We need a hot-swap fan module for the new 2U server. Six stand in a row behind the drives and blow toward the processors. When one fails, a technician slides out the running server, takes off the lid and changes that module with one hand and no tools. Releasing it should take 15 N at most, and fingers must stay off the blades. Each module has to move 18 litres a second against 200 Pa at 12 V, in air up to 40 °C, round the clock for five years. The drives hate vibration, so balance the rotor to ISO 21940 G6.3.

The chassis is fixed. A bay is 63.2 mm across the server and 50.6 mm along the air, with 74 mm from its floor to the lid. One side wall has a square edge to hold the module down: 53 mm above the floor, 16 mm wide, mid-depth, with 2 mm free behind it. The board header sits under an opening in the floor, 5.7 mm from that wall and near mid-depth. It has six 0.5 mm square pins in a row at 2 mm pitch, for 12 V, ground, speed command, speed signal and two for presence. Its shroud takes a nose of up to 14.4 x 4 mm that reaches 9 mm below the floor, has a key slot in the long side facing that wall, and can be 0.4 mm out of line with the module either way. The rail gives 10.8 to 13.2 V and 3.3 A at most. People will push a module home with 100 N and tug at a locked one with 60 N.

Our tower machine will use the same fan on its own, screwed in, so that has to be a standard 60 x 60 x 38 mm fan with 4.5 mm holes on a 50 mm square. We'll build 500,000 modules a year and want each to cost us under 9 dollars. Keep it under 160 g, and any plastic in it must be V-0.

**Design reasoning**

**Air first**

The standard fan gives me a 60 mm square, so the blades can reach a radius of about 28 mm. With a 34 mm hub for the motor, the passage is π(28.7² − 17²) = 1,680 mm², and 18 l/s goes through it at 10.7 m/s. Pressure comes from the swirl the blades add. At 16,000 rpm and a mean radius of 22.7 mm they move at 38 m/s, and 200 Pa needs 200 / (1.13 x 38) = 4.7 m/s of swirl before losses. At 8,000 rpm it would need 9.3 m/s from blades moving at 19 m/s. Along the blade the air would slow from 21.8 to 14.4 m/s, to 0.66 of its speed, and below about 0.7 it tends to stall. So I choose 16,000 rpm.

Two counter-rotating rotors would make the pressure at a lower speed, but they need two motors and two drivers. Against a 9 dollar target I take one rotor with five blades, followed by nine fixed vanes that straighten the flow. Five and nine share no factor, so the blades do not all pass vanes at the same moment. The blade tips run at radius 28.3 mm, 0.55 mm from the bore at the trailing edge and 0.7 mm where the inlet begins to flare.

**A motor inside a 34 mm hub**

The rotor goes outside the stator: a steel cup lined with a ring magnet, with the impeller moulded over it. The rail allows 3.3 A. A single-phase winding with a bonded ferrite magnet should run the fan on about 2 A, or 24 W. Neodymium and a three-phase driver would save current that I don't need to save, and would cost more. A single-phase motor can stop at a dead point, so the air gap narrows from 0.8 to 0.3 mm along each pole shoe and the rotor comes to rest 8 degrees past it.

Five years without a stop, at this speed, rules out a sleeve bearing for me. I use two 693 ball bearings, 3 x 8 x 4 mm, with their centres 20 mm apart in a turned brass tube. Seats moulded straight into the plastic would save the tube, but they would creep in the heat and could not hold the few hundredths of a millimetre that the thin rings want. The frame is moulded round the tube.

A small coil spring between the rotor's boss and the upper inner ring takes out the play. It has 0.4 mm wire, a 4 mm mean diameter and three active coils, so its rate is 79,000 x 0.4⁴ / (8 x 4³ x 3) = 1.3 N/mm. Squeezed from 6 to 4 mm, it gives 2.6 N. The 44 g rotor weighs 0.43 N, and its unbalance at the G6.3 limit pulls with another 0.46 N, so the balls stay loaded. A clip on the shaft's lower end closes the loop. If someone pushes the rotor in, the boss's skirt lands on the upper outer ring after 0.5 mm.

G6.3 at 16,000 rpm leaves about 0.08 g·mm in each of two planes. Moulding alone won't give that. The hub therefore has 28 small pockets at radius 12 mm for balancing putty, and the magnet's lower end is the second plane.

**Turning a standard fan into a module**

The tower takes the bare fan, so the carrier must be separate. The bay leaves 50.6 − 38 = 12.6 mm along the air, and I spend 6 mm at each face. A one-piece tray would need a mould slide as large as the fan itself, crossing the cores of both air openings. I split the carrier at the fan's two faces instead: a guard shell on the inlet, an outlet shell, and a top cover that ties them together. Each shell draws along the air axis, with side cores for its wall.

The fan's own holes do the fastening. Two hooks and two posts on the guard shell and four hooks on the outlet shell go into them. A hook is 0.9 mm thick and bends 0.4 mm to pass the hole. A well round its root stretches the bending length to 4.9 mm, so the strain is 1.5 x 0.9 x 0.4 / 4.9² = 2.2%. Without the well it would be 3.1%. The cover's flanges snap over four hollow pins, bevelled on the way in and square on the side that holds.

**One arm that locks, releases and lifts**

A separate lever with a spring would add a million pieces a year. I make the latch an arm of the guard shell's side wall, 14.4 mm wide and 1.85 mm thick, with a 1.7 mm catch 17 mm from its root and a finger pad beyond. The technician pinches the pad and the notch on the cover's far side, and lifts.

With PC-ABS at 2,400 MPa, freeing the catch takes about 10 N at the pad and strains the root by 1.4%. The pad meets the cover after 4.9 mm, where I get about 13 N and 1.8%. The frame's glass-filled PBT breaks at little more than that, so the carrier is PC-ABS. A tug on a locked module presses the arm endwise and turns the catch outward, deeper behind the edge. The arm would buckle at π² x 18,200 / (4 x 17²) = 155 N, 2.6 times the tug.

**A plug that finds its header**

The plug's flange lies between two walls of a pocket in the guard shell. They carry the mating forces, while the plug floats 0.5 mm each way across. The contacts are stamped brass, with two beams on each pin. The beams' joint section is 2 x 1.75 x 0.25 = 0.87 mm², so one contact carries the full 3.3 A at 3.8 A/mm². A rib on the nose keys it.

**Making and assembling it**

At half a million a year every moulding pays for its own tool. Frame and impeller are PBT-GF30 for stiffness; blades and vanes do not overlap seen along the axis, so both open without cores between them. The yoke is drawn from 0.8 mm steel, the shaft is hardened and ground, and the boss is cold-formed. Stator, magnet, bearings and clip are bought.

The frame is moulded round the tube. The stator, already soldered to its board and leads, is glued over it, then the bearings and spring go in. The finished rotor is balanced, dropped in and clipped from below. Labels follow, then the guard shell, the plug with its crimped contacts, the outlet shell and last the cover.

**Check against the brief**

- Flow: to be tested. I estimate 20 l/s at 240 Pa at 12 V, before the guard's second ring takes its share.
- Supply: about 2 A estimated against 3.3 A; start-up, both ends of the voltage range and the plug's warming at 3.3 A are to be tested. At standstill the winding could draw 13.2 / 0.41 = 32 A, so the driver needs a current limit, which isn't specified yet. The position sensor sits in a weak field, about 8 mT by estimate, so I specify a sensitive type that switches at 4 mT or less.
- Five years at 40 °C: to be tested; grease life will decide it, and must be worked out at the bearings' running temperature.
- Balance: each rotor is corrected and spun again to prove G6.3.
- Bay: met for the body, which is 62.7 x 50 mm in 63.2 x 50.6 mm and stands 66.9 mm above the floor, under a lid at 74 mm. The catch sits 52.7 mm up, under the 53 mm edge with only 0.3 mm to spare, and with the side play it reaches 1.2 to 1.7 mm into the 2 mm behind it. Whether moulding tolerance fits in that 0.3 mm must be worked out.
- Header: met for alignment, with 0.5 mm of float against 0.4 mm. The nose's fit isn't shown: it grows to 14.38 x 3.98 mm at the floor against 14.4 x 4 mm, and must shrink to allow for tolerance and the swelling of PA6.
- Release: one hand, no tools, about 13 N even at the stop; to be confirmed on moulded parts.
- Tug of 60 N: to be tested. By calculation the arm would buckle at 2.6 times that, and four equally loaded cover pins take 15 N each on about 2 mm², or 7 MPa. The 100 N push is to be tested.
- Fingers: a 12 mm finger is kept out; a fingertip's reach is to be tested. With its 38 mm ring alone the guard would open to about 16 mm near the corners, and a 12 mm finger could enter. The way to the blades reaches at most 34.9 mm from the axis, so a second ring, 54 mm across, leaves 34.9 − 27 = 7.9 mm outside it and 6.7 mm between the rings. It costs some air, so the flow has to be tested with it in place, and so has a fingertip's reach, as the blades begin 8 mm below the guard's face. If a tip gets that deep, the rings must stand closer. Behind the outlet's flare the passage narrows to 28.7 − 17 = 11.7 mm, and the vanes divide it.
- Standard fan: met, 60 x 60 x 38 mm with the holes as asked.
- Mass: met, 139 g against 160 g.
- V-0: specified for all six mouldings; still open for the PET labels, the leads' insulation and the bought parts.
- Cost: not costed; the 9 dollars need quotes before release. One rotor, a single-phase ferrite motor, the moulded-in latch and the absence of screws serve it.

Two snaps are tight: the cover's flanges must spread 0.7 mm over the pins, and the tongue that joins the two side walls is short. Bending 0.65 mm strains it by 1.5 x 0.9 x 0.65 / 4.6² = 4.1%, so it must be longer or its barb lower. The flanges' strain is still to be calculated. Then I want to see both on first mouldings.

design.py (build123d, millimetres) builds the pieces and their assembly, and ends with product, the parts list, where each made piece names the folder of its shop programs. Its other words: bodies: what moves as one, the first standing still; joins: how the copies of a body hold; joints: a tree, each at 0 in the pose drawn; stops: copies that meet at the end of a range; cables: drawn only; order: each copy with the way it comes from, and how far; show: about six seconds of the product at work; set: formed after fitting; part_of: the larger machine; limbs: a latch, tab or flap that bends as part of its piece; yearly: how many are made in a year; spec: the ratings, loads, sizes and flows of such a product; tools: tool points with their payload; tolerances: datums, sizes and fits that matter, by piece. Part 1 of 2:

FILE: design.py
"""Hot-swap server fan module, lying on its outlet. The fan turns about z; the module is drawn out of its bay along +x."""
import math

from build123d import *


DRAFT = 0.6
SLOPE = math.tan(math.radians(DRAFT))

# Fan frame, to the fan 60 standard
FAN, FAN_DEPTH, FAN_CORNER, FLANGE = 60, 38, 3.5, 4
HOLE_PITCH, HOLE_D = 50, 4.5
RIM_HEIGHT = 6
OUTLET, INLET, TOP = RIM_HEIGHT, RIM_HEIGHT + FAN_DEPTH, 2 * RIM_HEIGHT + FAN_DEPTH
HOLE = HOLE_PITCH / 2
BORE_R, MOUTH_R, BARREL_R, RIB_R, RIB_LEVELS = 28.7, 31.8, 30.6, 31.8, (24.5, 33)
THROAT = 11  # where the outlet's flare begins
HUB_R, BASE_TOP, BASE_WALL, LABEL_SUNK = 17, 17.5, 2.2, 0.2
CLIP_ROOM_R = 7.5
BASE_RIBS, BASE_RIB_T, BASE_RIB_TOP = 8, 1.5, 12.8  # keep the motor's rocking mode well above its speed
VANES, VANE_LINE = 9, [(16, 99), (22.5, 70), (29.5, 54)]  # trailing edge: radius, angle
VANE_ROWS = [(OUTLET, 0, 1.4), (THROAT, 0, 1.7), (14.5, -4, 1.9), (BASE_TOP - 0.3, -11, 1.7)]
LEAD_ANGLE, LEAD_NOTCH = -125, 9

# Impeller
BLADES, TIP_R, HUB_BOTTOM, HUB_TOP, HUB_ROUND, HUB_EYE_R = 5, 28.3, 18.5, 43, 3.5, 9.5
BLADE_BOTTOM = 26
BLADE_ROWS = [(BLADE_BOTTOM, 10, 13, 2), (31, 21, 25, 3), (35, 34, 39, 3.5), (38.5, 50, 56, 3.6), (42.5, 70, 77, 3.4)]  # z, angle at root and tip, width
BLADE_EDGE, BLADE_NOSE = [(16, 38.5), (TIP_R, 42)], (51, 76)  # leading edge: radius and z; angle at root and tip
BALANCE_HOLES, BALANCE_R, BALANCE_D, BALANCE_DEPTH = 28, 12, 1.7, 1.2
RPM, BALANCE_GRADE, ROTOR_GRAMS = 16000, 6.3, 44  # ISO 21940-11
PUTTY_H, PUTTY_AT = 1, ((9, 10), (20, 22))  # in the hub's holes and on the magnet's end; each rotor takes its own amount and places

# Motor
SHAFT_D, SHAFT_BOTTOM, SHAFT_TOP = 3, 7, 42
JOURNAL_D, SHAFT_SEAT_D = SHAFT_D - 0.01, SHAFT_D + 0.02  # slips in the bearings, presses in the boss
BEARING_D, BEARING_W, RACE_D, SHIELD_D, SHIELD_SUNK = 8, 4, 4.8, 6.9, 0.2  # ball bearing 693
SEAT_D = BEARING_D + 0.02  # the thin rings slip in, and are bonded on their shoulders with retaining compound
CLIP_GROOVE_D, CLIP_D, CLIP_T = 2.3, 6, 0.6  # DIN 6799
TUBE_BOTTOM, TUBE_TOP, TUBE_D, TUBE_FOOT_D, TUBE_BORE = 9, 33, 10, 11, 7
TUBE_NECK_D, TUBE_GROOVE = TUBE_D - 0.04, (2, 4)  # room for the stator's glue; the groove keys the tube in the frame
BOARD_Z, BOARD_D, BOARD_T, BOARD_HOLE, PIN_HOLE = 14.5, 30, 1, TUBE_FOOT_D + 0.3, 1
STACK_Z, STACK_H, STACK_D, COIL_END, PIN_R, PIN_D = 22.5, 12, 24.2, 2.5, 8, 0.8
SLOT_ANGLE = 22  # the board's Hall element lies 13 degrees before a slot, so the winding's current has time to reverse
AIR_GAP, WIDE_GAP, SHOE_ARC = 0.3, 0.8, 80  # the gap narrows along each shoe, so the rotor rests 8 degrees past the dead point
MAGNET_Z, MAGNET_H = HUB_BOTTOM + PUTTY_H, 18
YOKE_BORE, YOKE_T, YOKE_BEND, YOKE_TOP = 29, 0.8, 2, 41
VENTS, VENT_R, VENT_D = 6, 7, 3.2
KEY_R, KEY_D, KEY_HEAD_D = 10.8, 2, 3.2  # the hub's plastic runs through the yoke and forms heads under it
BOSS_D, BOSS_NECK_D, BOSS_HEAD_D, BOSS_BOTTOM = 8, 5.5, 7, 37
SKIRT_BORE, SKIRT_L = 5.2, 3.5  # pushed in by 0.5, the rotor lands with this skirt on the upper bearing's outer ring
SPRING_D, SPRING_WIRE, SPRING_FREE = 4.4, 0.4, 6
PAD_R, PAD_PITCH = 13, 2.3

# Carrier
FOOT_X, HEAD_X, LATCH_Y, BACK_Y = -30.2, 31.2, -32.5, 30.2
WALL_Y, RIM, TAB = -30.2, 1.3, 1.6  # inner face of the side walls; rim and corner tab thickness
MID_Y, WIDTH = (LATCH_Y + BACK_Y) / 2, BACK_Y - LATCH_Y
SEAM, SEAM_X, ROOT_X = 14.5, -27.5, 2  # where the two side walls meet
ARC_R = 35.2  # the guard rim's two cut corners
LEDGE_POCKETS = [(18.6, 30.1), (23.3, 30.1), (23.3, 26.6)], [(27.2, 30), (29.9, 30), (29.9, 19), (25.2, 25.2), (27.2, 27)]
OUTLET_POCKET = [(25.3, 21.3), (29.9, 15.4), (29.9, 28.8), (25.3, 28.8)]  # cores the pins' ledge from the fan's side
DISC_D, RINGS, RING_T, GUARD_BOTTOM = 12.8, (38, 54), 1.3, 46.8  # the outer ring keeps fingers out near the corners
SPOKES, SPOKE_R, SPOKE_CENTRE, SPOKE_ANGLE = 8, 34, 29.5, 38
SPOKE_Z, SPOKE_CHORD, SPOKE_T, SPOKE_EDGE, SPOKE_TILT = 48.2, 3.1, 1.2, 0.7, 45
HOOK_L, HOOK_W, HOOK_T, HOOK_X, BARB, BARB_AT = FLANGE + 1.8, 3, 0.9, 1.6, 0.4, FLANGE + 0.2
HOOK_SUNK, HOOK_ROUND, POST_R = 0.7, 0.4, HOLE_D / 2 - 0.1  # a well round each hook's root lets it bend over 4.9
GUARD_HOOKS = [Pos(-HOLE, y, INLET) * Rot(180, 0, 0) for y in (-HOLE, HOLE)]
OUTLET_HOOKS = [Rot(0, 0, turn) * Pos(-HOLE, y, OUTLET) for y in (-HOLE, HOLE) for turn in (0, 180)]
TONGUE_X, TONGUE_W, TONGUE_Y, TONGUE_T, TONGUE_BARB, CATCH_Z, CATCH_H = -17.7, 7, -31.4, 0.9, 0.85, 18.6, 2.2
ARM_Z, ARM_W, ARM_T, ARM_ROUND, PAD_W, CATCH = 25.2, 14.4, 1.85, 1.2, 18.2, 1.7
RAMP_X, CATCH_X, PAD_X, PAD_Y = 14.5, 19, 33, -26
BEND_X, LATCH_SWING = 10.5, 13.2
STOP_L, STOP_T = 2.5, 1.4  # rib behind the cover's notch, which the pad meets
COVER_T, COVER_ROUND, NOTCH_DEPTH, NOTCH_MOUTH, NOTCH_FLOOR = 2, 0.6, 11.4, 26.6, 19.6
LEDGE = COVER_T + 0.2  # how far the shells step back under the cover's flanges
EAR_X, SILL_X = 21.7, 24  # free edges of the cover's inlet and outlet flanges
GUARD_PINS, GUARD_PIN_D = [(25.3, -29.3), (25.3, 27.6)], 2.9
OUTLET_PINS, OUTLET_PIN_D = [(27.2, -25.6), (27.2, 25.6)], 3.5
PIN_PLAY, PIN_SUNK, PIN_CATCH = 0.5, 0.3, 0.7
PIN_BEVEL, LIP_BEVEL, LEAD_IN = 0.9, 0.3, math.tan(math.radians(30))  # pins and flanges meet on slopes
ARROWS, ARROW_PITCH = 3, 3.3

# Plug: one row of six at 2.0
WAYS, PITCH = 6, 2
PLUG_X, PLUG_Y, PLUG_Z = -42.6, -27, 25.7  # middle of the nose
PLUG_L, PLUG_W, PLUG_T, PLUG_FLOAT = 14.5, 14.2, 3.8, 0.5
POCKET_X, POCKET_WALL, POCKET_Y, POCKET_H = -33.7, 1.05, -22.5, 25.4
EAR_SPAN, EAR_W, EAR_T, KNOB_SPAN, KNOB = 21.6, 5.4, 1.2, 20, (2.4, 1.2)
EAR_AT = (POCKET_X + FOOT_X - EAR_T) / 2 - PLUG_X
WINDOW_AT, PAWL_AT, PAWL_W = 5.4, 6.7, 1.2
CELL, CELL_FLOOR, CELL_ROOF, CELL_END = (2.6, 1.44), 1, 1, 12.2
STRIP, STRIP_BEND, CONTACT_W, CONTACT_H = 0.25, 0.2, 1.45, 2.2  # hard-rolled brass; beams and necks keep 0.87 mm2 for the rated 3.3 A
BEAM_ROOT, BEAM_L, BEAM_GAP, FLARE_L, MOUTH = 0.4, 3.6, 0.38, 0.55, 0.72  # each beam presses the pin with 1 N at 190 MPa
BOX_L, HOOP_L, HOOP_H, HOOP_GAP = 1.7, 1, 2.7, 0.04
BARREL_L, GRIP_L, WING_H, WING_GAP, NECK_H = 2, 1.3, (1.9, 2.2), 0.9, 1.55  # conductor barrel and insulation grip for 22 AWG
CONTACT_AT, CONTACT_L = CELL_FLOOR + 0.1 + FLARE_L + BEAM_L, BOX_L + BARREL_L + GRIP_L + 2 * WING_GAP

LABEL_T, HUB_LABEL_D, SIDE_LABEL = 0.1, 29.5, (11.5, 26, 1)


def polar(r, angle):
    return r * math.cos(math.radians(angle)), r * math.sin(math.radians(angle))


def level(z):
    return Plane.XY.offset(z)


def side(y):
    """Sketch in x and z; a negative extrusion goes toward +y."""
    return Plane.XZ.offset(-y)


def end(x):
    """Sketch in y and z."""
    return Plane.YZ.offset(x)


def outline(plane, points, radius=0):
    with BuildSketch(plane) as sketch:
        Polygon(*points, align=None)
        if radius:
            fillet(sketch.vertices(), radius)
    return sketch.sketch


def patch(plane, u0, u1, v0, v1, radius=0):
    return outline(plane, [(u0, v0), (u1, v0), (u1, v1), (u0, v1)], radius)


def discs(plane, d, centres=((0, 0),)):
    with BuildSketch(plane) as sketch:
        with Locations(*centres):
            Circle(d / 2)
    return sketch.sketch


def drafted(sketch, amount, angle=DRAFT, mode=Mode.ADD):
    """Extrudes with sides that lean in, and stay planes and cones."""
    for face in sketch.faces():
        start = Plane(face.center(), z_dir=face.normal_at() * amount)
        prism = Solid.extrude(face, face.normal_at() * amount)
        add(prism.draft(prism.faces().filter_by(start, reverse=True), start, angle), mode=mode)


def turned(points, mode=Mode.ADD):
    """Revolves a profile of (radius, z)."""
    return revolve(outline(Plane.XZ, points), Axis.Z, mode=mode)


def sleeve(bore, d, length):
    with BuildPart() as ring:
        turned([(bore / 2, 0), (d / 2, 0), (d / 2, length), (bore / 2, length)])
    return ring.part


def between(z, first, second):
    """The level face between two arcs, each through three points of (radius, angle)."""
    a, b = ([polar(*point) for point in line] for line in (first, second))
    with BuildSketch(level(z)) as sketch:
        with BuildLine():
            ThreePointArc(*a)
            Line(a[2], b[2])
            ThreePointArc(*b[::-1])
            Line(b[0], a[0])
        make_face()
    return sketch.sketch


def beside(line, distance, turn=0):
    return [(r, angle + turn + math.degrees(distance / r)) for r, angle in line]


def blade_line(root, tip):
    return [(HUB_R - 1.5, root), (22.5, root + 0.31 * (tip - root)), (TIP_R + 2, tip)]


def duct(more=0):
    """The air passage: a bore that flares into the corners at both ends."""
    rows = [(OUTLET, MOUTH_R, 29.1), (THROAT, BORE_R, 29), (INLET - FLANGE, BORE_R + 0.3, 29.05), (INLET, MOUTH_R, 29.1)]  # z, radius, half width
    with BuildPart() as part:
        turned([(0, OUTLET), *((r + more, z) for z, r, _ in rows), (0, INLET)])
        loft([patch(level(z), -h - more, h + more, -h - more, h + more) for z, _, h in rows], ruled=True, mode=Mode.INTERSECT)
    return part.part


def spool():
    """Both flanges and the ribbed barrel, before they are cut square."""
    low, high = OUTLET + FLANGE, INLET - FLANGE
    ribs = [(r, z + dz) for z in RIB_LEVELS for r, dz in ((BARREL_R, -0.9), (RIB_R, -0.6), (RIB_R, 0.6), (BARREL_R, 0.9))]
    with BuildPart() as part:
        turned([(0, OUTLET), (43, OUTLET), (43, low - 0.2), (32, low), (BARREL_R, low + 3), *ribs,
                (BARREL_R, high - 3), (32, high), (43, high + 0.2), (43, INLET), (0, INLET)])
    return part.part


def lead_notch():
    with BuildPart() as part:
        drafted(patch(level(OUTLET).rotated((0, 0, LEAD_ANGLE)), 11.5, 24, -LEAD_NOTCH / 2, LEAD_NOTCH / 2), 3.4, 3)
    return part.part


def lead_window():
    with BuildPart() as part:
        drafted(patch(side(-FAN / 2), -19.5, -13.5, THROAT - 0.5, THROAT + 3), -9, 1)
    return part.part


def under_vane():
    """The room below one vane, which the lower mould half forms."""
    top, lean, _ = VANE_ROWS[-1]
    with BuildPart() as part:
        loft([between(z, beside(VANE_LINE, -1.1 - 0.1 * (top - z), lean), beside(VANE_LINE, 0, turn)) for z, turn, _ in VANE_ROWS[1:]], ruled=True)
    return part.part


def make_fan_frame():
    with BuildPart() as lands:  # under each vane the draft of base and bore runs the other way
        for r, way in ((HUB_R + 0.03, 1), (BORE_R - 0.03, -1)):
            turned([(r - 0.4 * way, THROAT), (r, THROAT), (r + 0.08 * way, BASE_TOP), (r - 0.4 * way, BASE_TOP)])
        add(under_vane(), mode=Mode.INTERSECT)
    with BuildPart() as vane:
        loft([between(z, beside(VANE_LINE, -w / 2, turn), beside(VANE_LINE, w / 2, turn)) for z, turn, w in VANE_ROWS], ruled=True)
    with BuildPart() as corner_rib:
        extrude(patch(end(BARREL_R - 0.5), -0.7, 0.7, OUTLET + FLANGE, INLET - FLANGE), 2.3)
    with BuildPart() as base_rib:
        drafted(patch(level(OUTLET + 1), TUBE_FOOT_D / 2 + 1, HUB_R - 1, -BASE_RIB_T / 2, BASE_RIB_T / 2), BASE_RIB_TOP - OUTLET - 1)
        extrude(discs(level(OUTLET), 2 * CLIP_ROOM_R + 1), TUBE_BOTTOM + 1 - OUTLET, mode=Mode.SUBTRACT)
    with BuildPart() as frame:
        add(spool())
        extrude(patch(level(OUTLET), -FAN / 2, FAN / 2, -FAN / 2, FAN / 2, FAN_CORNER), FAN_DEPTH, mode=Mode.INTERSECT)
        with PolarLocations(0, 4, 45):
            add(corner_rib)
        add(duct(), mode=Mode.SUBTRACT)
        with Locations((0, 0, INLET)), GridLocations(HOLE_PITCH, HOLE_PITCH, 2, 2):
            Hole(HOLE_D / 2)
        # Motor base, moulded round the bearing tube
        floor, tube, groove = OUTLET + BASE_WALL, TUBE_FOOT_D / 2, [TUBE_BOTTOM + z for z in TUBE_GROOVE]
        recess, sunk = HUB_LABEL_D / 2 + 0.4, OUTLET + LABEL_SUNK
        turned([(CLIP_ROOM_R + 0.1, sunk), (recess, sunk), (recess, OUTLET), (HUB_R - 0.1, OUTLET), (HUB_R, THROAT), (HUB_R - 0.07, BASE_TOP), (HUB_R - 1.5, BASE_TOP),
                (HUB_R - 2, floor), (9.6, floor), (9.5, TUBE_BOTTOM + BASE_WALL), (7.5, TUBE_BOTTOM + BASE_WALL), (7, BOARD_Z), (tube, BOARD_Z), (tube, groove[1]),
                (TUBE_D / 2, groove[1]), (TUBE_D / 2, groove[0]), (tube, groove[0]), (tube, TUBE_BOTTOM), (CLIP_ROOM_R, TUBE_BOTTOM)])
        with PolarLocations(0, VANES):
            add(vane)
            add(lands)
        with PolarLocations(0, BASE_RIBS, LEAD_ANGLE + 180 / BASE_RIBS):
            add(base_rib)
        add([lead_notch(), lead_window()], mode=Mode.SUBTRACT)
    return frame.part


def under_blade():
    """The room below one blade, which the lower mould half forms."""
    (top, *edge, _), ((r0, z0), (r1, z1)) = BLADE_ROWS[-1], BLADE_EDGE
    with BuildPart() as part:
        loft([between(z, blade_line(root, tip), beside(blade_line(*edge), 1.4 + 0.06 * (top - z))) for z, root, tip, _ in BLADE_ROWS])
        turned([(r0, z0), (r1 + 0.4, z1 + 0.4 * (z1 - z0) / (r1 - r0)), (r1 + 2.7, 0), (r0, 0)], Mode.INTERSECT)
    return part.part


def hub_keys():
    return [polar(KEY_R, (k + 0.5) * 360 / VENTS) for k in range(VENTS)]


def make_impeller():
    with BuildPart() as land:  # under each blade the hub's draft runs the other way
        drafted(discs(level(BLADE_BOTTOM), 2 * HUB_R + 0.1), HUB_TOP - BLADE_BOTTOM, -DRAFT)
        add(under_blade(), mode=Mode.INTERSECT)
    with BuildPart() as blade:
        loft([between(z, beside(blade_line(root, tip), -w / 2), beside(blade_line(root, tip), w / 2)) for z, root, tip, w in BLADE_ROWS])
        turned([*BLADE_EDGE, (TIP_R, HUB_BOTTOM), (BLADE_EDGE[0][0], HUB_BOTTOM)], Mode.INTERSECT)
        nose = blade_line(*BLADE_NOSE)
        extrude(between(0, nose, beside(nose, 5)), TOP, dir=(0, 0, 1), mode=Mode.SUBTRACT)
    with BuildPart() as impeller:
        for z in (HUB_BOTTOM, HUB_TOP):
            drafted(discs(level(BLADE_BOTTOM), 2 * HUB_R), z - BLADE_BOTTOM, 1)
        fillet(impeller.edges().sort_by(Axis.Z)[-1], HUB_ROUND)
        with PolarLocations(0, BLADES):
            add(blade)
            add(land)
        add(cup(YOKE_T), mode=Mode.SUBTRACT)
        extrude(discs(level(YOKE_TOP), KEY_D, hub_keys()), -YOKE_T)
        drafted(discs(level(YOKE_TOP - YOKE_T), KEY_HEAD_D, hub_keys()), -1, 5)
        drafted(discs(level(HUB_TOP), 2 * HUB_EYE_R), YOKE_TOP - HUB_TOP, angle=3, mode=Mode.SUBTRACT)
        with Locations((0, 0, HUB_TOP)), PolarLocations(BALANCE_R, BALANCE_HOLES):
            Hole(BALANCE_D / 2, BALANCE_DEPTH)
    return impeller.part


def cup(wall, bottom=HUB_BOTTOM):
    """The room in the yoke, grown by wall."""
    with BuildPart() as solid:
        extrude(discs(level(bottom), YOKE_BORE + 2 * wall), YOKE_TOP - YOKE_T + wall - bottom)
        fillet(solid.edges().sort_by(Axis.Z)[-1], YOKE_BEND + wall)
    return solid.part


def make_rotor_yoke():
    with BuildPart() as yoke:
        add(cup(YOKE_T))
        add(cup(0), mode=Mode.SUBTRACT)
        with Locations((0, 0, YOKE_TOP)):
            Hole(BOSS_NECK_D / 2)
            with PolarLocations(VENT_R, VENTS):
                Hole(VENT_D / 2)
            with Locations(*hub_keys()):
                Hole(KEY_D / 2)
    return yoke.part


def make_shaft_boss(staked=True):
    """Its neck passes through the yoke and is staked over it; its skirt holds the spring."""
    under, over, head = YOKE_TOP - YOKE_T - BOSS_BOTTOM, YOKE_TOP - BOSS_BOTTOM, 0.6
    tail = head * (BOSS_HEAD_D**2 - SHAFT_D**2) / (BOSS_NECK_D**2 - SHAFT_D**2)
    with BuildPart() as boss:
        extrude(discs(level(-SKIRT_L), BOSS_D), SKIRT_L + under)
        extrude(discs(level(0), SKIRT_BORE), -SKIRT_L, mode=Mode.SUBTRACT)
        extrude(discs(level(under), BOSS_NECK_D), YOKE_T)
        extrude(discs(level(over), BOSS_HEAD_D if staked else BOSS_NECK_D), head if staked else tail)
        Hole(SHAFT_D / 2)
    return boss.part


def make_shaft():
    length, seat, groove = SHAFT_TOP - SHAFT_BOTTOM, BOSS_BOTTOM - SHAFT_BOTTOM, TUBE_BOTTOM - CLIP_T - SHAFT_BOTTOM
    with BuildPart() as shaft:
        extrude(discs(level(0), JOURNAL_D), seat)
        extrude(discs(level(seat), SHAFT_SEAT_D), length - seat)
        rims = shaft.edges().filter_by(GeomType.CIRCLE).sort_by(Axis.Z)
        chamfer([rims[0], rims[-1]], 0.3)
        with Locations((0, 0, groove)):
            add(sleeve(CLIP_GROOVE_D, CLIP_D, CLIP_T + 0.05), mode=Mode.SUBTRACT)
    return shaft.part


def make_bearing_tube():
    length, shoulder = TUBE_TOP - TUBE_BOTTOM, STACK_Z - TUBE_BOTTOM
    with BuildPart() as tube:
        extrude(discs(level(0), TUBE_FOOT_D), shoulder)
        extrude(discs(level(shoulder), TUBE_NECK_D), length - shoulder)
        with Locations((0, 0, TUBE_GROOVE[0])):
            add(sleeve(TUBE_D, TUBE_FOOT_D + 1, TUBE_GROOVE[1] - TUBE_GROOVE[0]), mode=Mode.SUBTRACT)
        with Locations(Pos(0, 0, length), Rot(180, 0, 0)):
            CounterBoreHole(TUBE_BORE / 2, SEAT_D / 2, BEARING_W)
        rims = tube.edges().filter_by(GeomType.CIRCLE).group_by(Axis.Z)
        chamfer([rims[0].sort_by(SortBy.RADIUS)[0], *rims[-1]], 0.2)
    return tube.part


def make_bearing_outer_ring():
    with BuildPart() as ring:
        add(sleeve(SHIELD_D, BEARING_D, BEARING_W))
        with Locations((0, 0, SHIELD_SUNK)):
            add(sleeve(RACE_D + 0.1, SHIELD_D, BEARING_W - 2 * SHIELD_SUNK))
        with Locations((0, 0, BEARING_W / 2)):
            Torus(RACE_D / 2 + 0.3, 0.82, mode=Mode.SUBTRACT)
    return ring.part


def make_bearing_inner_ring():
    with BuildPart() as ring:
        add(sleeve(SHAFT_D, RACE_D, BEARING_W))
        with Locations((0, 0, BEARING_W / 2)):
            Torus(RACE_D / 2 + 0.3, 0.8)  # the row of balls
    return ring.part


def make_preload_spring():
    return sleeve(SPRING_D - 2 * SPRING_WIRE, SPRING_D, BOSS_BOTTOM - TUBE_TOP)


def make_ring_magnet():
    return sleeve(STACK_D + 2 * AIR_GAP, YOKE_BORE - 0.03, MAGNET_H)


def make_balance_putty():
    with BuildPart() as dab:
        extrude(discs(level(0), BALANCE_D - 0.04), PUTTY_H)
    return dab.part


def make_clip():
    with BuildPart() as clip:
        add(sleeve(CLIP_GROOVE_D, CLIP_D, CLIP_T))
        extrude(patch(level(0), 0, CLIP_D, -0.95, 0.95), CLIP_T, mode=Mode.SUBTRACT)
    return clip.part

def stator_pins():
    """Both ends of the winding, and the stack's earth."""
    return [polar(PIN_R, angle) for angle in (45, 135, 315)]

def make_wound_stator():
    face = [(STACK_D / 2 - (WIDE_GAP - AIR_GAP) * (1 - way) / 2, way * SHOE_ARC / 2) for way in (-1, 0, 1)]
    shoe = between(0, face, [(r - 1.6, angle) for r, angle in face])
    with BuildPart() as stator:
        with BuildSketch():
            with PolarLocations(0, 4, SLOT_ANGLE + 45):
                add(shoe)
            with PolarLocations(PIN_R, 4, SLOT_ANGLE + 45):
                Rectangle(6, 3)
            Circle(TUBE_D / 2 + 1.5)
            Circle(TUBE_D / 2, mode=Mode.SUBTRACT)
        extrude(amount=STACK_H)
        with Locations((0, 0, STACK_H / 2)), PolarLocations(PIN_R, 4, SLOT_ANGLE + 45):  # coils on their insulators
            Box(3, 8, STACK_H + 2 * COIL_END)
        extrude(discs(level(0), PIN_D, stator_pins()), BOARD_Z - 1 - STACK_Z)
    return stator.part


def lead_row(r, pitch):
    """Where the four leads lie side by side at that radius."""
    return [tuple(Vector(r, (k - 1.5) * pitch).rotate(Axis.Z, LEAD_ANGLE))[:2] for k in range(4)]


def lead_pads():
    return lead_row(PAD_R, PAD_PITCH)


def make_driver_board():
    with BuildPart() as board:
        add(sleeve(BOARD_HOLE, BOARD_D, BOARD_T))
        with Locations(*stator_pins(), *lead_pads()):
            Hole(PIN_HOLE / 2)
    return board.part


def hook():
    """Stands on z = 0 in a hole of the fan, and catches behind the flange with its barb toward +x."""
    back, root, r = HOOK_X - HOOK_T, -HOOK_SUNK, HOLE_D / 2
    with BuildPart() as part:
        with BuildSketch(Plane.XZ) as blade:
            Polygon((0, -TAB), (HOOK_X, -TAB), (HOOK_X + 0.06, BARB_AT), (HOLE_D, BARB_AT), (HOLE_D, HOOK_L), (back + 0.07, HOOK_L), (back, root), (0, root), align=None)
            fillet(blade.vertices().sort_by_distance((back, root))[0], HOOK_ROUND)
        extrude(amount=HOOK_W, both=True)
        drafted(patch(level(-TAB), -1, HOLE_D, -HOOK_W / 2, HOOK_W / 2), TAB + HOOK_L, 3, Mode.INTERSECT)
        barb = [(0, -TAB), (r, -TAB), (r, BARB_AT + 0.3), (r - 0.6, HOOK_L), (0, HOOK_L)]
        revolve(outline(Plane.XZ, [(BARB + x, z) for x, z in barb]), Axis((BARB, 0, 0), (0, 0, 1)), mode=Mode.INTERSECT)
    return part.part


def hook_window():
    """The way through the corner tab to the barb's underside."""
    with BuildPart() as part:
        drafted(patch(level(-TAB), HOOK_X - 0.3, HOOK_X + 1.9, -HOOK_W / 2, HOOK_W / 2), TAB + BARB_AT, 3)
    return part.part


def hook_well():
    with BuildPart() as part:
        drafted(patch(level(0), HOOK_X - HOOK_T - 1.2, HOOK_X + 0.6, -HOOK_W / 2 - 1, HOOK_W / 2 + 1, 0.6), -HOOK_SUNK, 3)
    return part.part


def corner_tabs(z, corners):
    """A round lobe over each hole of the fan, on a gusset that runs out into the rim."""
    with BuildSketch() as tab:
        Polygon((31.5, 10.5), (31.5, 31.5), (16.8, 31.5), (20.6, 25), (25, 20.6), align=None)
        with Locations((HOLE, HOLE)):
            Circle(4.9)
    with BuildSketch(level(z)) as tabs:
        for angle in corners:
            add(tab.sketch, rotation=angle)
        add(patch(Plane.XY, FOOT_X + RIM / 2, -FOOT_X - RIM / 2, LATCH_Y + RIM, BACK_Y - RIM / 2, 1), mode=Mode.INTERSECT)
    return tabs.sketch


def hollow_pins(z, height, d, centres):
    """Each is bevelled toward the cover, whose flange rides up it, and is square on the side that holds."""
    tip, down = z + height, math.copysign(1, -height)
    drafted(discs(level(z), d, centres), height)
    extrude(discs(level(tip), d - 1.9, centres), 2 * down, mode=Mode.SUBTRACT)
    for x, y in centres:
        bevel = [(x + d / 2, tip), (x + d / 2, tip + down * PIN_BEVEL), (x + d / 2 - PIN_BEVEL / LEAD_IN, tip)]
        extrude(outline(side(y), bevel), d / 2 + 0.1, both=True, mode=Mode.SUBTRACT)


def latch_plan(z):
    """Arm, ramp, catch, finger scoop and pad; the inner face carries the draft."""
    lean = (z - ARM_Z) * SLOPE * 1.4
    inner = [(30, PAD_Y + lean), (25, -29.2 + lean), (CATCH_X, LATCH_Y + ARM_T + lean)]
    outer = [(21, LATCH_Y), (25.5, -31.1), (30.3, PAD_Y - ARM_T)]
    with BuildSketch(level(z)) as plan:
        with BuildLine():
            Polyline(inner[2], (ROOT_X - 1, inner[2][1]), (ROOT_X - 1, LATCH_Y), (RAMP_X, LATCH_Y), (CATCH_X - 0.6, LATCH_Y - CATCH),
                     (CATCH_X, LATCH_Y - CATCH), (CATCH_X, LATCH_Y), outer[0])
            ThreePointArc(*outer)
            Polyline(outer[2], (PAD_X - 1.6, PAD_Y - ARM_T), (PAD_X - 1.3, LATCH_Y), (PAD_X, LATCH_Y), (PAD_X, inner[0][1]), inner[0])
            ThreePointArc(*inner)
        make_face()
        fillet(plan.vertices().group_by(Axis.Y)[-1], 1)
    return plan.sketch


def latch_outline():
    """The latch seen from the side, with its window."""
    root = ARM_W / 2 + ARM_ROUND + 0.3
    half = [(ROOT_X - 1, root), (ROOT_X, root), (ROOT_X, ARM_W / 2), (20, ARM_W / 2), (23, PAD_W / 2), (PAD_X + 1, PAD_W / 2)]
    with BuildSketch(side(LATCH_Y + 9)) as face:
        Polygon(*[(x, ARM_Z - h) for x, h in half], *[(x, ARM_Z + h) for x, h in half[::-1]], align=None)
        fillet(face.vertices().sort_by_distance((ROOT_X, ARM_Z))[:2], ARM_ROUND)
    with BuildPart() as part:
        drafted(face.sketch, 11)
        drafted(patch(side(LATCH_Y - 2), 23.6, 29.6, ARM_Z - 6, ARM_Z + 6, 0.8), -11, mode=Mode.SUBTRACT)
    return part.part


def spokes(section):
    """The section, swept along each spoke's arc from the disc to the rim."""
    with BuildPart() as spoke:
        with BuildSketch(Plane.XZ.rotated((0, 0, 184))):
            with Locations((SPOKE_R, SPOKE_Z)):
                add(section)
        revolve(axis=Axis.Z, revolution_arc=66)
    with BuildPart() as part:
        with PolarLocations(SPOKE_CENTRE, SPOKES, SPOKE_ANGLE):
            add(spoke)
        extrude(guard_plan(RIM / 2, 1), RIM_HEIGHT, mode=Mode.INTERSECT)
        extrude(discs(level(INLET), DISC_D - 1), RIM_HEIGHT, mode=Mode.SUBTRACT)
    return part.part


def under_spokes():
    """The room below the spokes, which the lower mould half forms."""
    (u, v), foot = polar((SPOKE_CHORD - SPOKE_EDGE) / 2, SPOKE_TILT), INLET - SPOKE_Z
    return spokes(outline(Plane.XY, [(-u - 1.1, foot), (-u - 0.8, -v), (-u, -v), (u, v), (u + 0.8, v), (u + 1.2, foot)]))


def make_guard_shell():
    with BuildPart() as lands:  # under each spoke the rim's draft runs the other way
        add(under_spokes())
        drafted(guard_plan(RIM + 0.03, WALL_Y - LATCH_Y + 0.03), RIM_HEIGHT, mode=Mode.SUBTRACT)
    with BuildPart() as latch:
        loft([latch_plan(ARM_Z - 10), latch_plan(ARM_Z + 10)], ruled=True)
        add(latch_outline(), mode=Mode.INTERSECT)
        horns = [(LATCH_Y - 0.5, ARM_Z - 8.2), (LATCH_Y + 1.5, ARM_Z - 6.2), (LATCH_Y + 1.5, ARM_Z + 6.2), (LATCH_Y - 0.5, ARM_Z + 8.2)]
        extrude(outline(end(PAD_X), horns), -2, mode=Mode.SUBTRACT)
    with BuildPart() as wall:
        low = PLUG_Z - POCKET_H / 2
        with BuildSketch(side(LATCH_Y)) as face:
            Polygon((FOOT_X, low), (SEAM_X - 0.2, low), (SEAM_X - 0.2, SEAM), (ROOT_X, SEAM), (ROOT_X, 38.7), (HEAD_X - 0.3, 39.8),
                    (HEAD_X - 0.3, INLET), (FOOT_X, INLET), align=None)
            fillet(face.vertices().filter_by_position(Axis.Y, 38, 40), 1.2)
        extrude(amount=LATCH_Y - WALL_Y)
        split(bisect_by=Plane((0, WALL_Y, INLET), z_dir=(0, -1, SLOPE)))
        extrude(patch(side(LATCH_Y), -29.8, -3, 22.5, 36.3, 0.8), -0.25, mode=Mode.SUBTRACT)  # label recess
        x0, x1 = TONGUE_X - TONGUE_W / 2 - 0.2, TONGUE_X + TONGUE_W / 2 + 0.2
        extrude(patch(side(LATCH_Y), x0, x1, CATCH_Z, CATCH_Z + CATCH_H), -3, mode=Mode.SUBTRACT)
        drafted(patch(level(SEAM), x0 - 0.2, x1 + 0.2, TONGUE_Y - 0.2, -29), 7.5, mode=Mode.SUBTRACT)  # the tongue's way
    with BuildPart() as pocket:
        drafted(patch(end(FOOT_X), LATCH_Y, POCKET_Y, low, low + POCKET_H), POCKET_X - FOOT_X)
        fillet(pocket.edges().group_by(Axis.X)[0], 0.8)
        foot = [(LATCH_Y, 37.5), (-24, 37.5), (-21.5, 41), (-15.5, 41), (-12.3, 43.6), (-12.3, 46.3), (LATCH_Y, 46.3)]
        extrude(outline(end(FOOT_X), foot, 0.8), -2.3)
        extrude(outline(side(WALL_Y), [(FOOT_X, INLET), (FOOT_X, 37.2), (FOOT_X - 0.1, 37.2)]), -20, mode=Mode.SUBTRACT)  # draft
        extrude(patch(level(INLET), FOOT_X, FOOT_X + 2, LATCH_Y, -13), 1)
        slot, mouth = EAR_SPAN / 2 + PLUG_FLOAT + 0.1, PLUG_W / 2 + PLUG_FLOAT + 0.2
        drafted(patch(side(POCKET_Y), POCKET_X + POCKET_WALL - 0.08, FOOT_X - POCKET_WALL + 0.08, PLUG_Z - slot, PLUG_Z + slot), POCKET_Y - WALL_Y, mode=Mode.SUBTRACT)
        drafted(patch(side(POCKET_Y), POCKET_X - 1, FOOT_X + 1, PLUG_Z - mouth, PLUG_Z + mouth), POCKET_Y - WALL_Y + 0.2, mode=Mode.SUBTRACT)
        with BuildSketch(end(POCKET_X)):
            with Locations((PLUG_Y, PLUG_Z)), GridLocations(0, KNOB_SPAN, 1, 2):
                Rectangle(KNOB[0] + 2 * PLUG_FLOAT, KNOB[1] + 2 * PLUG_FLOAT)
        extrude(amount=POCKET_WALL + 0.2, mode=Mode.SUBTRACT)
    with BuildSketch() as foil:
        with BuildLine():
            x, y = SPOKE_CHORD / 2, SPOKE_EDGE / 2
            for way in (1, -1):
                ThreePointArc((-x, way * y), (0, way * SPOKE_T / 2), (x, way * y))
                Line((way * x, -y), (way * x, y))
        make_face()
    with BuildPart() as grille:
        add(spokes(Rot(0, 0, SPOKE_TILT) * foil.sketch))
        with Locations((0, 0, GUARD_BOTTOM)):
            add([sleeve(d - 2 * RING_T, d, TOP - GUARD_BOTTOM) for d in (*RINGS, DISC_D)])
        extrude(discs(level(TOP), DISC_D), -TAB)
        chamfer(grille.edges().group_by(Axis.Z)[-1], 0.2)
    with BuildPart() as rim:
        drafted(guard_plan(0, 0), RIM_HEIGHT)
        fillet(rim.edges().group_by(Axis.Z)[-1], 0.6)
    with BuildPart() as shell:
        ledge = RIM_HEIGHT - LEDGE
        drafted(patch(level(INLET), 12, HEAD_X, LATCH_Y, BACK_Y), ledge)
        chamfer(shell.edges().filter_by(Axis.X).group_by(Axis.Z)[-1], 0.6)
        for way in (1, -1):
            for corners in LEDGE_POCKETS:
                drafted(outline(level(INLET + ledge), [(x, MID_Y + way * y) for x, y in corners], 0.5), TAB - ledge, 1, mode=Mode.SUBTRACT)
        add(rim)
        drafted(guard_plan(RIM, WALL_Y - LATCH_Y), RIM_HEIGHT, -DRAFT, mode=Mode.SUBTRACT)
        hollow_pins(INLET + ledge, RIM_HEIGHT - ledge - PIN_SUNK, GUARD_PIN_D, GUARD_PINS)
        extrude(corner_tabs(INLET, (90, 180)), TAB)
        with Locations(*GUARD_HOOKS):
            add([hook_window(), hook_well()], mode=Mode.SUBTRACT)
            add(hook())
        for y in (-HOLE, HOLE):  # half-round locating posts
            with BuildSketch(Plane((HOLE, y, INLET), x_dir=(HOLE, y, 0))):
                Circle(POST_R)
                split(bisect_by=Plane.YZ)
            extrude(amount=-FLANGE - 1, taper=1)
        add([lands.part, grille.part, wall.part, pocket.part, latch.part])
        window = [(-31.4, 38.4), (FOOT_X + 0.3, 38.4), (FOOT_X + 0.3, 37.2), (SEAM_X, 37.2), (SEAM_X, INLET), (-31.4, INLET)]
        extrude(outline(side(LATCH_Y), window), LATCH_Y - WALL_Y, mode=Mode.SUBTRACT)  # beside the fan's corner
    return shell.part


def guard_plan(rim, wall, z=INLET):
    with BuildSketch(level(z)) as plan:
        add(patch(Plane.XY, FOOT_X + rim, -FOOT_X - rim, LATCH_Y + wall, BACK_Y - rim, 2.2 - rim))
        with BuildSketch(mode=Mode.INTERSECT):
            with Locations((0, MID_Y)):
                Circle(ARC_R - rim)
                Rectangle(FAN, 2 * FAN, align=(Align.MAX, Align.CENTER))
    return plan.sketch


def sill_line(inset):
    """Where the outlet's opening runs along the cover's flange."""
    return [(SILL_X - inset, -21), (29 - inset, -14.5), (29 - inset, 14.5), (SILL_X - inset, 21)]


def make_outlet_shell():
    with BuildSketch(level(OUTLET)) as plan:
        add(patch(Plane.XY, FOOT_X, HEAD_X, LATCH_Y, BACK_Y))
        fillet(plan.vertices().group_by(Axis.X)[0], 2.5)
    with BuildPart() as wall:
        with BuildSketch(side(LATCH_Y)) as face:
            Polygon((SEAM_X, OUTLET), (HEAD_X, OUTLET), (HEAD_X - 0.2, 11.2), (ROOT_X + 1.3, 11.2), (ROOT_X, SEAM - 0.2), (SEAM_X + 0.1, SEAM - 0.2), align=None)
            fillet(face.vertices().filter_by_position(Axis.Y, 10, SEAM), 0.8)
        extrude(amount=LATCH_Y - WALL_Y)
        split(bisect_by=Plane((0, WALL_Y, OUTLET), z_dir=(0, -1, -SLOPE)))
        top = CATCH_Z + CATCH_H
        tongue = [(WALL_Y - 0.1, SEAM - 1), (WALL_Y - 0.1, SEAM - 0.2), (TONGUE_Y + TONGUE_T, SEAM + 0.1), (TONGUE_Y + TONGUE_T - 0.06, top), (TONGUE_Y, top),
                  (TONGUE_Y - TONGUE_BARB, CATCH_Z + 0.9), (TONGUE_Y - TONGUE_BARB, CATCH_Z + 0.3), (TONGUE_Y, CATCH_Z + 0.3), (TONGUE_Y, SEAM - 1)]
        extrude(outline(end(TONGUE_X), tongue), TONGUE_W / 2, both=True)
    with BuildPart() as shell:
        drafted(plan.sketch, -RIM_HEIGHT)
        chamfer(shell.edges().group_by(Axis.Z)[0], 0.3)
        extrude(outline(side(0), [(FOOT_X, 0), (FOOT_X + 1.3, 0), (FOOT_X, 2)]), FAN, both=True, mode=Mode.SUBTRACT)  # leads into the bay
        opening = [(FOOT_X + 2.4, WALL_Y - 0.8), (SILL_X - 0.3, WALL_Y - 0.8), *sill_line(0.3), (SILL_X - 0.3, BACK_Y - RIM), (FOOT_X + 2.4, BACK_Y - RIM)]
        drafted(outline(level(0), opening), RIM_HEIGHT, mode=Mode.SUBTRACT)
        extrude(patch(level(0), SILL_X - 0.4, FAN, -FAN, FAN), LEDGE, mode=Mode.SUBTRACT)
        extrude(corner_tabs(OUTLET, (0, 90, 180, 270)), -TAB)
        for way in (1, -1):
            extrude(outline(level(OUTLET), [(x, way * y) for x, y in OUTLET_POCKET], 0.6), LEDGE + TAB - OUTLET, mode=Mode.SUBTRACT)
        hollow_pins(LEDGE, PIN_SUNK - LEDGE, OUTLET_PIN_D, OUTLET_PINS)
        with Locations(*OUTLET_HOOKS):
            add([hook_window(), hook_well()], mode=Mode.SUBTRACT)
            add(hook())
        add(wall)
    return shell.part


def make_top_cover():
    face_x, mid = HEAD_X + COVER_T, TOP / 2
    with BuildSketch() as arrow:
        with BuildLine():
            for dy in (-0.55, 0.55):
                Spline((1.5 + dy, 7.6), (0.1 + dy, 1.2), (-1.3 + dy, -5.2), tangents=((0, -1), (0, -1)))
            Line((0.95, 7.6), (2.05, 7.6))
            Polyline((-1.85, -5.2), (-2.45, -5.2), (-1.3, -7.8), (-0.15, -5.2), (-0.75, -5.2))
        make_face()
    with BuildPart() as cover:
        drafted(patch(end(face_x), LATCH_Y, BACK_Y, 0, TOP, COVER_ROUND + 0.2), EAR_X - face_x)
        fillet(cover.edges().group_by(Axis.X)[-1], COVER_ROUND)
        extrude(outline(side(0), [(HEAD_X, COVER_T + 0.1), (HEAD_X, TOP - COVER_T - 0.1), (EAR_X, TOP - COVER_T), (EAR_X, COVER_T)]), FAN, both=True, mode=Mode.SUBTRACT)
        for way in (1, -1):  # finger notches
            half = [(WIDTH / 2 + 3, NOTCH_MOUTH / 2 + 6), (WIDTH / 2 - 0.4, NOTCH_MOUTH / 2), (WIDTH / 2 - NOTCH_DEPTH, NOTCH_FLOOR / 2)]
            notch = [(MID_Y + way * y, mid + z) for y, z in half] + [(MID_Y + way * y, mid - z) for y, z in half[::-1]]
            extrude(outline(end(face_x), notch, 1), -COVER_T, mode=Mode.SUBTRACT)
        floor = LATCH_Y + NOTCH_DEPTH
        drafted(patch(end(HEAD_X), floor, floor + STOP_T, mid - PAD_W / 2, mid + PAD_W / 2), -STOP_L)
        with BuildSketch(end(face_x)):
            with Locations((0, mid)), GridLocations(ARROW_PITCH, 0, ARROWS, 1):
                add(arrow.sketch)
        extrude(amount=-COVER_T, mode=Mode.SUBTRACT)
        with BuildSketch(level(TOP)):
            add(patch(Plane.XY, 0, EAR_X + 2, LATCH_Y, BACK_Y))
            add(patch(Plane.XY, EAR_X + 0.1, FAN, LATCH_Y, BACK_Y, 1.5), mode=Mode.SUBTRACT)
        extrude(amount=-3, mode=Mode.SUBTRACT)
        extrude(guard_plan(-0.2, -0.2, TOP), -3, mode=Mode.SUBTRACT)
        extrude(outline(level(0), [(0, -FAN), (SILL_X, -FAN), *sill_line(0), (SILL_X, FAN), (0, FAN)], 3), 3, mode=Mode.SUBTRACT)
        for z, way, d, pins, edge, half_ramp in ((TOP, -1, GUARD_PIN_D, GUARD_PINS, EAR_X, 5), (0, 1, OUTLET_PIN_D, OUTLET_PINS, SILL_X, 2.1)):
            extrude(discs(level(z), d + PIN_PLAY, pins), 3 * way, mode=Mode.SUBTRACT)
            for x, y in pins:  # a groove with a bevelled mouth leads each pin to its hole, and runs out so that the flange can spring
                lip = z + way * (PIN_SUNK + PIN_CATCH)
                ramp = [(x + 1, lip + way * 0.15), (x + 5, z + way * (COVER_T + 0.2)), (edge - 0.1, z + 3 * way), (edge - 0.1, lip - way * LIP_BEVEL), (edge - 0.1 + LIP_BEVEL / LEAD_IN, lip)]
                extrude(outline(side(y), ramp), half_ramp, both=True, mode=Mode.SUBTRACT)
    return cover.part


def make_plug_housing():
    """The nose is at x = 0; the contacts come in from +x."""
    with BuildPart() as plug:
        drafted(patch(end(EAR_AT), -PLUG_T / 2 - 0.1, PLUG_T / 2 + 0.1, -PLUG_W / 2 - 0.1, PLUG_W / 2 + 0.1), -EAR_AT)
        chamfer(plug.edges().group_by(Axis.X)[0], 0.3)
        drafted(patch(end(EAR_AT), -EAR_W / 2, 0, -0.65, 0.65), 2.5 - EAR_AT)  # key rib
        chamfer(plug.edges().filter_by(Axis.Z).filter_by_position(Axis.X, 2, 3).sort_by(Axis.Y)[0], 0.5)
        extrude(patch(end(EAR_AT), -EAR_W / 2, EAR_W / 2, -EAR_SPAN / 2, EAR_SPAN / 2, 0.5), EAR_T)
        drafted(patch(end(EAR_AT), -PLUG_T / 2 - 0.1, PLUG_T / 2 + 0.1, -PLUG_W / 2 - 0.1, PLUG_W / 2 + 0.1), PLUG_L - EAR_AT)
        for z in (-KNOB_SPAN / 2, KNOB_SPAN / 2):  # barbs for the pocket's windows
            extrude(outline(level(z), [(EAR_AT, -KNOB[0] / 2), (EAR_AT, KNOB[0] / 2), (EAR_AT - 0.6, KNOB[0] / 2), (EAR_AT - 0.6, 0.3)]), KNOB[1] / 2, both=True)
        add(cells(), mode=Mode.SUBTRACT)
        for z in ways():
            drafted(patch(end(0), -0.6, 0.6, z - 0.6, z + 0.6), CELL_FLOOR, angle=16.5, mode=Mode.SUBTRACT)
        add(pawl_slots(), mode=Mode.SUBTRACT)
    return plug.part


def cells():
    """Each cell's roof ramps down under the pawl, which springs in behind the contact's hoop. The leads leave by a common mouth."""
    roof = [(0, CELL_ROOF - 0.07), (PAWL_AT + 0.3, CELL_ROOF), (PAWL_AT + 3.3, CELL_ROOF + 1), (0, CELL_ROOF + 1)]
    high, wide = CELL[0] / 2, CELL[1] / 2
    with BuildPart() as part:
        for z in ways():
            drafted(patch(end(CELL_FLOOR), -high, high, z - wide, z + wide), CELL_END - CELL_FLOOR, -0.52)
        drafted(patch(end(CELL_END), -high - 0.11, high + 0.11, ways()[0] - PITCH / 2, ways()[-1] + PITCH / 2), PLUG_L - CELL_END, -DRAFT)
        extrude(outline(level(0), roof), PLUG_W, both=True, mode=Mode.SUBTRACT)
    return part.part


def pawl_slots():
    """Frees a pawl over each cell."""
    half = ways()[-1] + PAWL_W / 2 + 0.75
    with BuildPart() as part:
        with BuildSketch(side(CELL_ROOF - 1)):
            add(patch(Plane.XY, WINDOW_AT, EAR_AT, -half, half))
            for z in ways():
                add(patch(Plane.XY, PAWL_AT, EAR_AT, z - PAWL_W / 2, z + PAWL_W / 2), mode=Mode.SUBTRACT)
        extrude(amount=-PLUG_T)
    return part.part


def ways():
    return [(k - (WAYS - 1) / 2) * PITCH for k in range(WAYS)]


def wings():
    """Where the conductor barrel and the insulation grip begin and end."""
    return (BOX_L + WING_GAP, BOX_L + WING_GAP + BARREL_L), (CONTACT_L - GRIP_L, CONTACT_L)


def hoop():
    """Where the two tabs that close the box begin and end."""
    back = PAWL_AT - 0.15 - CONTACT_AT
    return back - HOOP_L, back

def contact_side(tab):
    """One wall of the channel in (x, height): a box with the hoop's tab, then the two wings."""
    front, back = hoop()
    box = [(0, CONTACT_H), (front, CONTACT_H), (front, tab), (back, tab), (back, CONTACT_H), (BOX_L, CONTACT_H), (BOX_L, NECK_H)]
    return box + [point for (a, b), h in zip(wings(), WING_H) for point in ((a, NECK_H), (a, h), (b, h), (b, NECK_H))][:-1]


def beam_line():
    """A beam's inner face: root, kink, throat and the tip of its flare."""
    inside = CONTACT_W / 2 - STRIP
    return [(0, inside), (-BEAM_ROOT, inside), (-BEAM_L, BEAM_GAP / 2), (-BEAM_L - FLARE_L, MOUTH / 2)]


def make_contact():
    """A channel on z = 0, whose two beams reach toward -x and close on the header's pin behind a flared mouth."""
    bend, half = STRIP + STRIP_BEND, CONTACT_W / 2
    with BuildPart() as contact:  # the wings are crimped on the lead, to 1 and 1.6 high; they are drawn open
        extrude(patch(end(0), -half, half, 0, 6, bend), CONTACT_L)
        extrude(patch(end(0), STRIP - half, half - STRIP, STRIP, 7, STRIP_BEND), CONTACT_L, mode=Mode.SUBTRACT)
        extrude(outline(side(0), [(0, 0), *contact_side(HOOP_H - bend), (CONTACT_L, 0)]), CONTACT_W, both=True, mode=Mode.INTERSECT)
        with BuildSketch(end(hoop()[0])):
            add(patch(Plane.XY, -half, half, 0, HOOP_H, bend))
            offset(amount=-STRIP, mode=Mode.SUBTRACT)
            add(patch(Plane.XY, -HOOP_GAP / 2, HOOP_GAP / 2, bend, HOOP_H), mode=Mode.SUBTRACT)
        extrude(amount=HOOP_L)
        beam = extrude(outline(level(bend), beam_line() + [(x, y + STRIP) for x, y in beam_line()[::-1]]), CONTACT_H - bend, dir=(0, 0, 1))
        mirror(beam, Plane.XZ)
    return contact.part


def make_hub_label():
    with BuildPart() as label:
        extrude(discs(level(0), HUB_LABEL_D), LABEL_T)
    return label.part


def make_side_label():
    with BuildPart() as label:
        with BuildSketch():
            RectangleRounded(*SIDE_LABEL)
        extrude(amount=LABEL_T)
    return label.part


BALANCE_PLANES = (BALANCE_R, HUB_TOP - BALANCE_DEPTH), ((YOKE_BORE - BALANCE_D) / 2, HUB_BOTTOM)  # radius, z
CONTACT_X = PLUG_X + CONTACT_AT
WING_X, WIRE_Y = CONTACT_X + wings()[0][1], PLUG_Y + (CONTACT_W - CELL[0]) / 2


def lead(k, colour):
    """From its pad under the board, through the notch and the barrel's window, into the plug."""
    out, z = (*polar(1, LEAD_ANGLE), 0), PLUG_Z + ways()[k]
    return {"d": 1.1, "finish": f"{colour} plastic", "through": [
        ["frame", [*lead_pads()[k], BOARD_Z], [0, 0, -1]],
        ["frame", [*lead_row(HUB_R, 1.7)[k], OUTLET + 1.6], out], ["frame", [*lead_row(23, 1.2)[k], OUTLET + 1.8], out],
        ["frame", [-18.3 + 1.2 * k, -23.2 - 0.8 * k, THROAT + 1.3], [-0.3, -1, 0.4]],
        ["frame", [-22.5 + 0.8 * k, PLUG_Y - 0.3 * k, z - 3], [-0.4, 0, 1]],
        ["frame", [PLUG_X + PLUG_L + 1, WIRE_Y, z], [-1, 0, 0]], ["frame", [WING_X, WIRE_Y, z], [-1, 0, 0]]]}


def presence_loop():  # bridges the two spare contacts, so that the server finds the module
    a, b = (PLUG_Z + z for z in ways()[-2:])
    back = PLUG_X + PLUG_L + 1
    return {"d": 1.1, "finish": "black plastic", "through": [
        ["frame", [WING_X, WIRE_Y, a], [1, 0, 0]], ["frame", [back, WIRE_Y, a], [1, 0, 0]], ["frame", [back + 3, WIRE_Y, (a + b) / 2], [0, 0, 1]],
        ["frame", [back, WIRE_Y, b], [-1, 0, 0]], ["frame", [WING_X, WIRE_Y, b], [-1, 0, 0]]]}


if __name__ == "__main__":
    outer, inner, contact, label = make_bearing_outer_ring(), make_bearing_inner_ring(), make_contact(), make_side_label()
    dab, seats = make_balance_putty(), [Pos(0, 0, TUBE_BOTTOM), Pos(0, 0, TUBE_TOP - BEARING_W)]
    assembly = Compound(children=[
        Location() * make_fan_frame(),  # Fan frame-1
        Pos(0, 0, TUBE_BOTTOM) * make_bearing_tube(),  # Bearing tube-1
        *[seat * outer for seat in seats],  # Bearing outer ring
        *[seat * inner for seat in seats],  # Bearing inner ring
        Pos(0, 0, BOARD_Z) * make_driver_board(),  # Driver board-1
        Pos(0, 0, STACK_Z) * make_wound_stator(),  # Wound stator-1
        Location() * make_impeller(),  # Impeller-1
        Location() * make_rotor_yoke(),  # Rotor yoke-1
        Pos(0, 0, MAGNET_Z) * make_ring_magnet(),  # Ring magnet-1
        *[Pos(*polar(r, k * 360 / BALANCE_HOLES), z) * dab for (r, z), places in zip(BALANCE_PLANES, PUTTY_AT) for k in places],  # Balance putty
        Pos(0, 0, BOSS_BOTTOM) * make_shaft_boss(),  # Shaft boss-1
        Pos(0, 0, SHAFT_BOTTOM) * make_shaft(),  # Shaft-1
        Pos(0, 0, TUBE_TOP) * make_preload_spring(),  # Preload spring-1
        Pos(0, 0, TUBE_BOTTOM - CLIP_T) * make_clip(),  # Clip-1
        Location() * make_guard_shell(),  # Guard shell-1
        Location() * make_outlet_shell(),  # Outlet shell-1
        Location() * make_top_cover(),  # Top cover-1
        Pos(PLUG_X, PLUG_Y, PLUG_Z) * make_plug_housing(),  # Plug housing-1
        *[Pos(CONTACT_X, PLUG_Y - CELL[0] / 2, PLUG_Z + z) * Rot(-90, 0, 0) * contact for z in ways()],  # Contact
        Pos(0, 0, OUTLET + LABEL_SUNK - LABEL_T) * make_hub_label(),  # Hub label-1
        *[Rot(0, 0, turn) * Pos(0, FAN / 2, TOP / 2) * Rot(-90, 0, 0) * label for turn in (0, 90)],  # Side label
    ])

CONTACTS = [f"Contact-{k + 1}" for k in range(WAYS)]
HUB_PUTTY, RIM_PUTTY = ["Balance putty-1", "Balance putty-2"], ["Balance putty-3", "Balance putty-4"]
UP, DOWN = [0, 0, 1], [0, 0, -1]
BEARING = {"bought": "ball bearing 693ZZ 3 x 8 x 4", "material": "bearing steel 100Cr6", "finish": "steel"}

product = {
    "name": "Hot-swap server fan module",
    "yearly": 500000,
    "part_of": "rack server",
    "pieces": {
        "Guard shell": {"folder": "guard_shell", "material": "PC-ABS V0", "finish": "#c92a48 plastic"},
        "Outlet shell": {"folder": "outlet_shell", "material": "PC-ABS V0", "finish": "#2b3234 plastic"},
        "Top cover": {"folder": "top_cover", "material": "PC-ABS V0", "finish": "#4a5250 plastic"},
        "Fan frame": {"folder": "fan_frame", "material": "PBT-GF30 V0", "finish": "black plastic"},
        "Impeller": {"folder": "impeller", "material": "PBT-GF30 V0", "finish": "black plastic"},
        "Plug housing": {"folder": "plug_housing", "material": "PA6 V0", "finish": "#2b3234 plastic"},
        "Contact": {"folder": "contact", "material": "brass C260", "finish": "gold"},
        "Bearing tube": {"folder": "bearing_tube", "material": "brass C360", "finish": "brass"},
        "Rotor yoke": {"folder": "rotor_yoke", "material": "steel DC01", "finish": "blackened steel"},
        "Shaft boss": {"folder": "shaft_boss", "material": "cold-heading steel C10C", "finish": "blackened steel", "set": True},
        "Shaft": {"folder": "shaft", "material": "stainless steel 420", "finish": "stainless steel"},
        "Preload spring": {"folder": "preload_spring", "material": "spring steel", "finish": "steel"},
        "Driver board": {"folder": "driver_board", "material": "FR4", "finish": "green plastic"},
        "Hub label": {"folder": "hub_label", "material": "PET", "finish": "white plastic"},
        "Side label": {"folder": "side_label", "material": "PET", "finish": "white plastic"},
        "Wound stator": {"bought": "wound stator 24.2 x 12 of a single-phase brushless fan motor, 12 V 24 W, 4 tapered poles of 0.35 silicon steel laminations, 4 x 22 turns of 0.425 wire, 0.41 ohm, 0.52 V per 1000 rpm",
                         "material": "steel", "finish": "copper", "grams": 30},
        "Ring magnet": {"bought": "bonded ferrite ring magnet 29 x 24.8 x 18, 4 poles, Br 0.25 T", "material": "ferrite", "finish": "dark grey plastic", "grams": 12},
        "Balance putty": {"bought": "epoxy balancing putty, density 3", "material": "epoxy", "finish": "dark grey plastic", "grams": 0.007},
        "Bearing outer ring": BEARING,
        "Bearing inner ring": BEARING,
        "Clip": {"bought": "DIN6799 2.3"},
    },
    "bodies": {"frame": ["Fan frame-1"],
               "rotor": ["Impeller-1", "Rotor yoke-1", "Ring magnet-1", "Shaft boss-1", "Shaft-1", "Preload spring-1", "Clip-1", "Bearing inner ring-1", "Bearing inner ring-2",
                         *HUB_PUTTY, *RIM_PUTTY]},
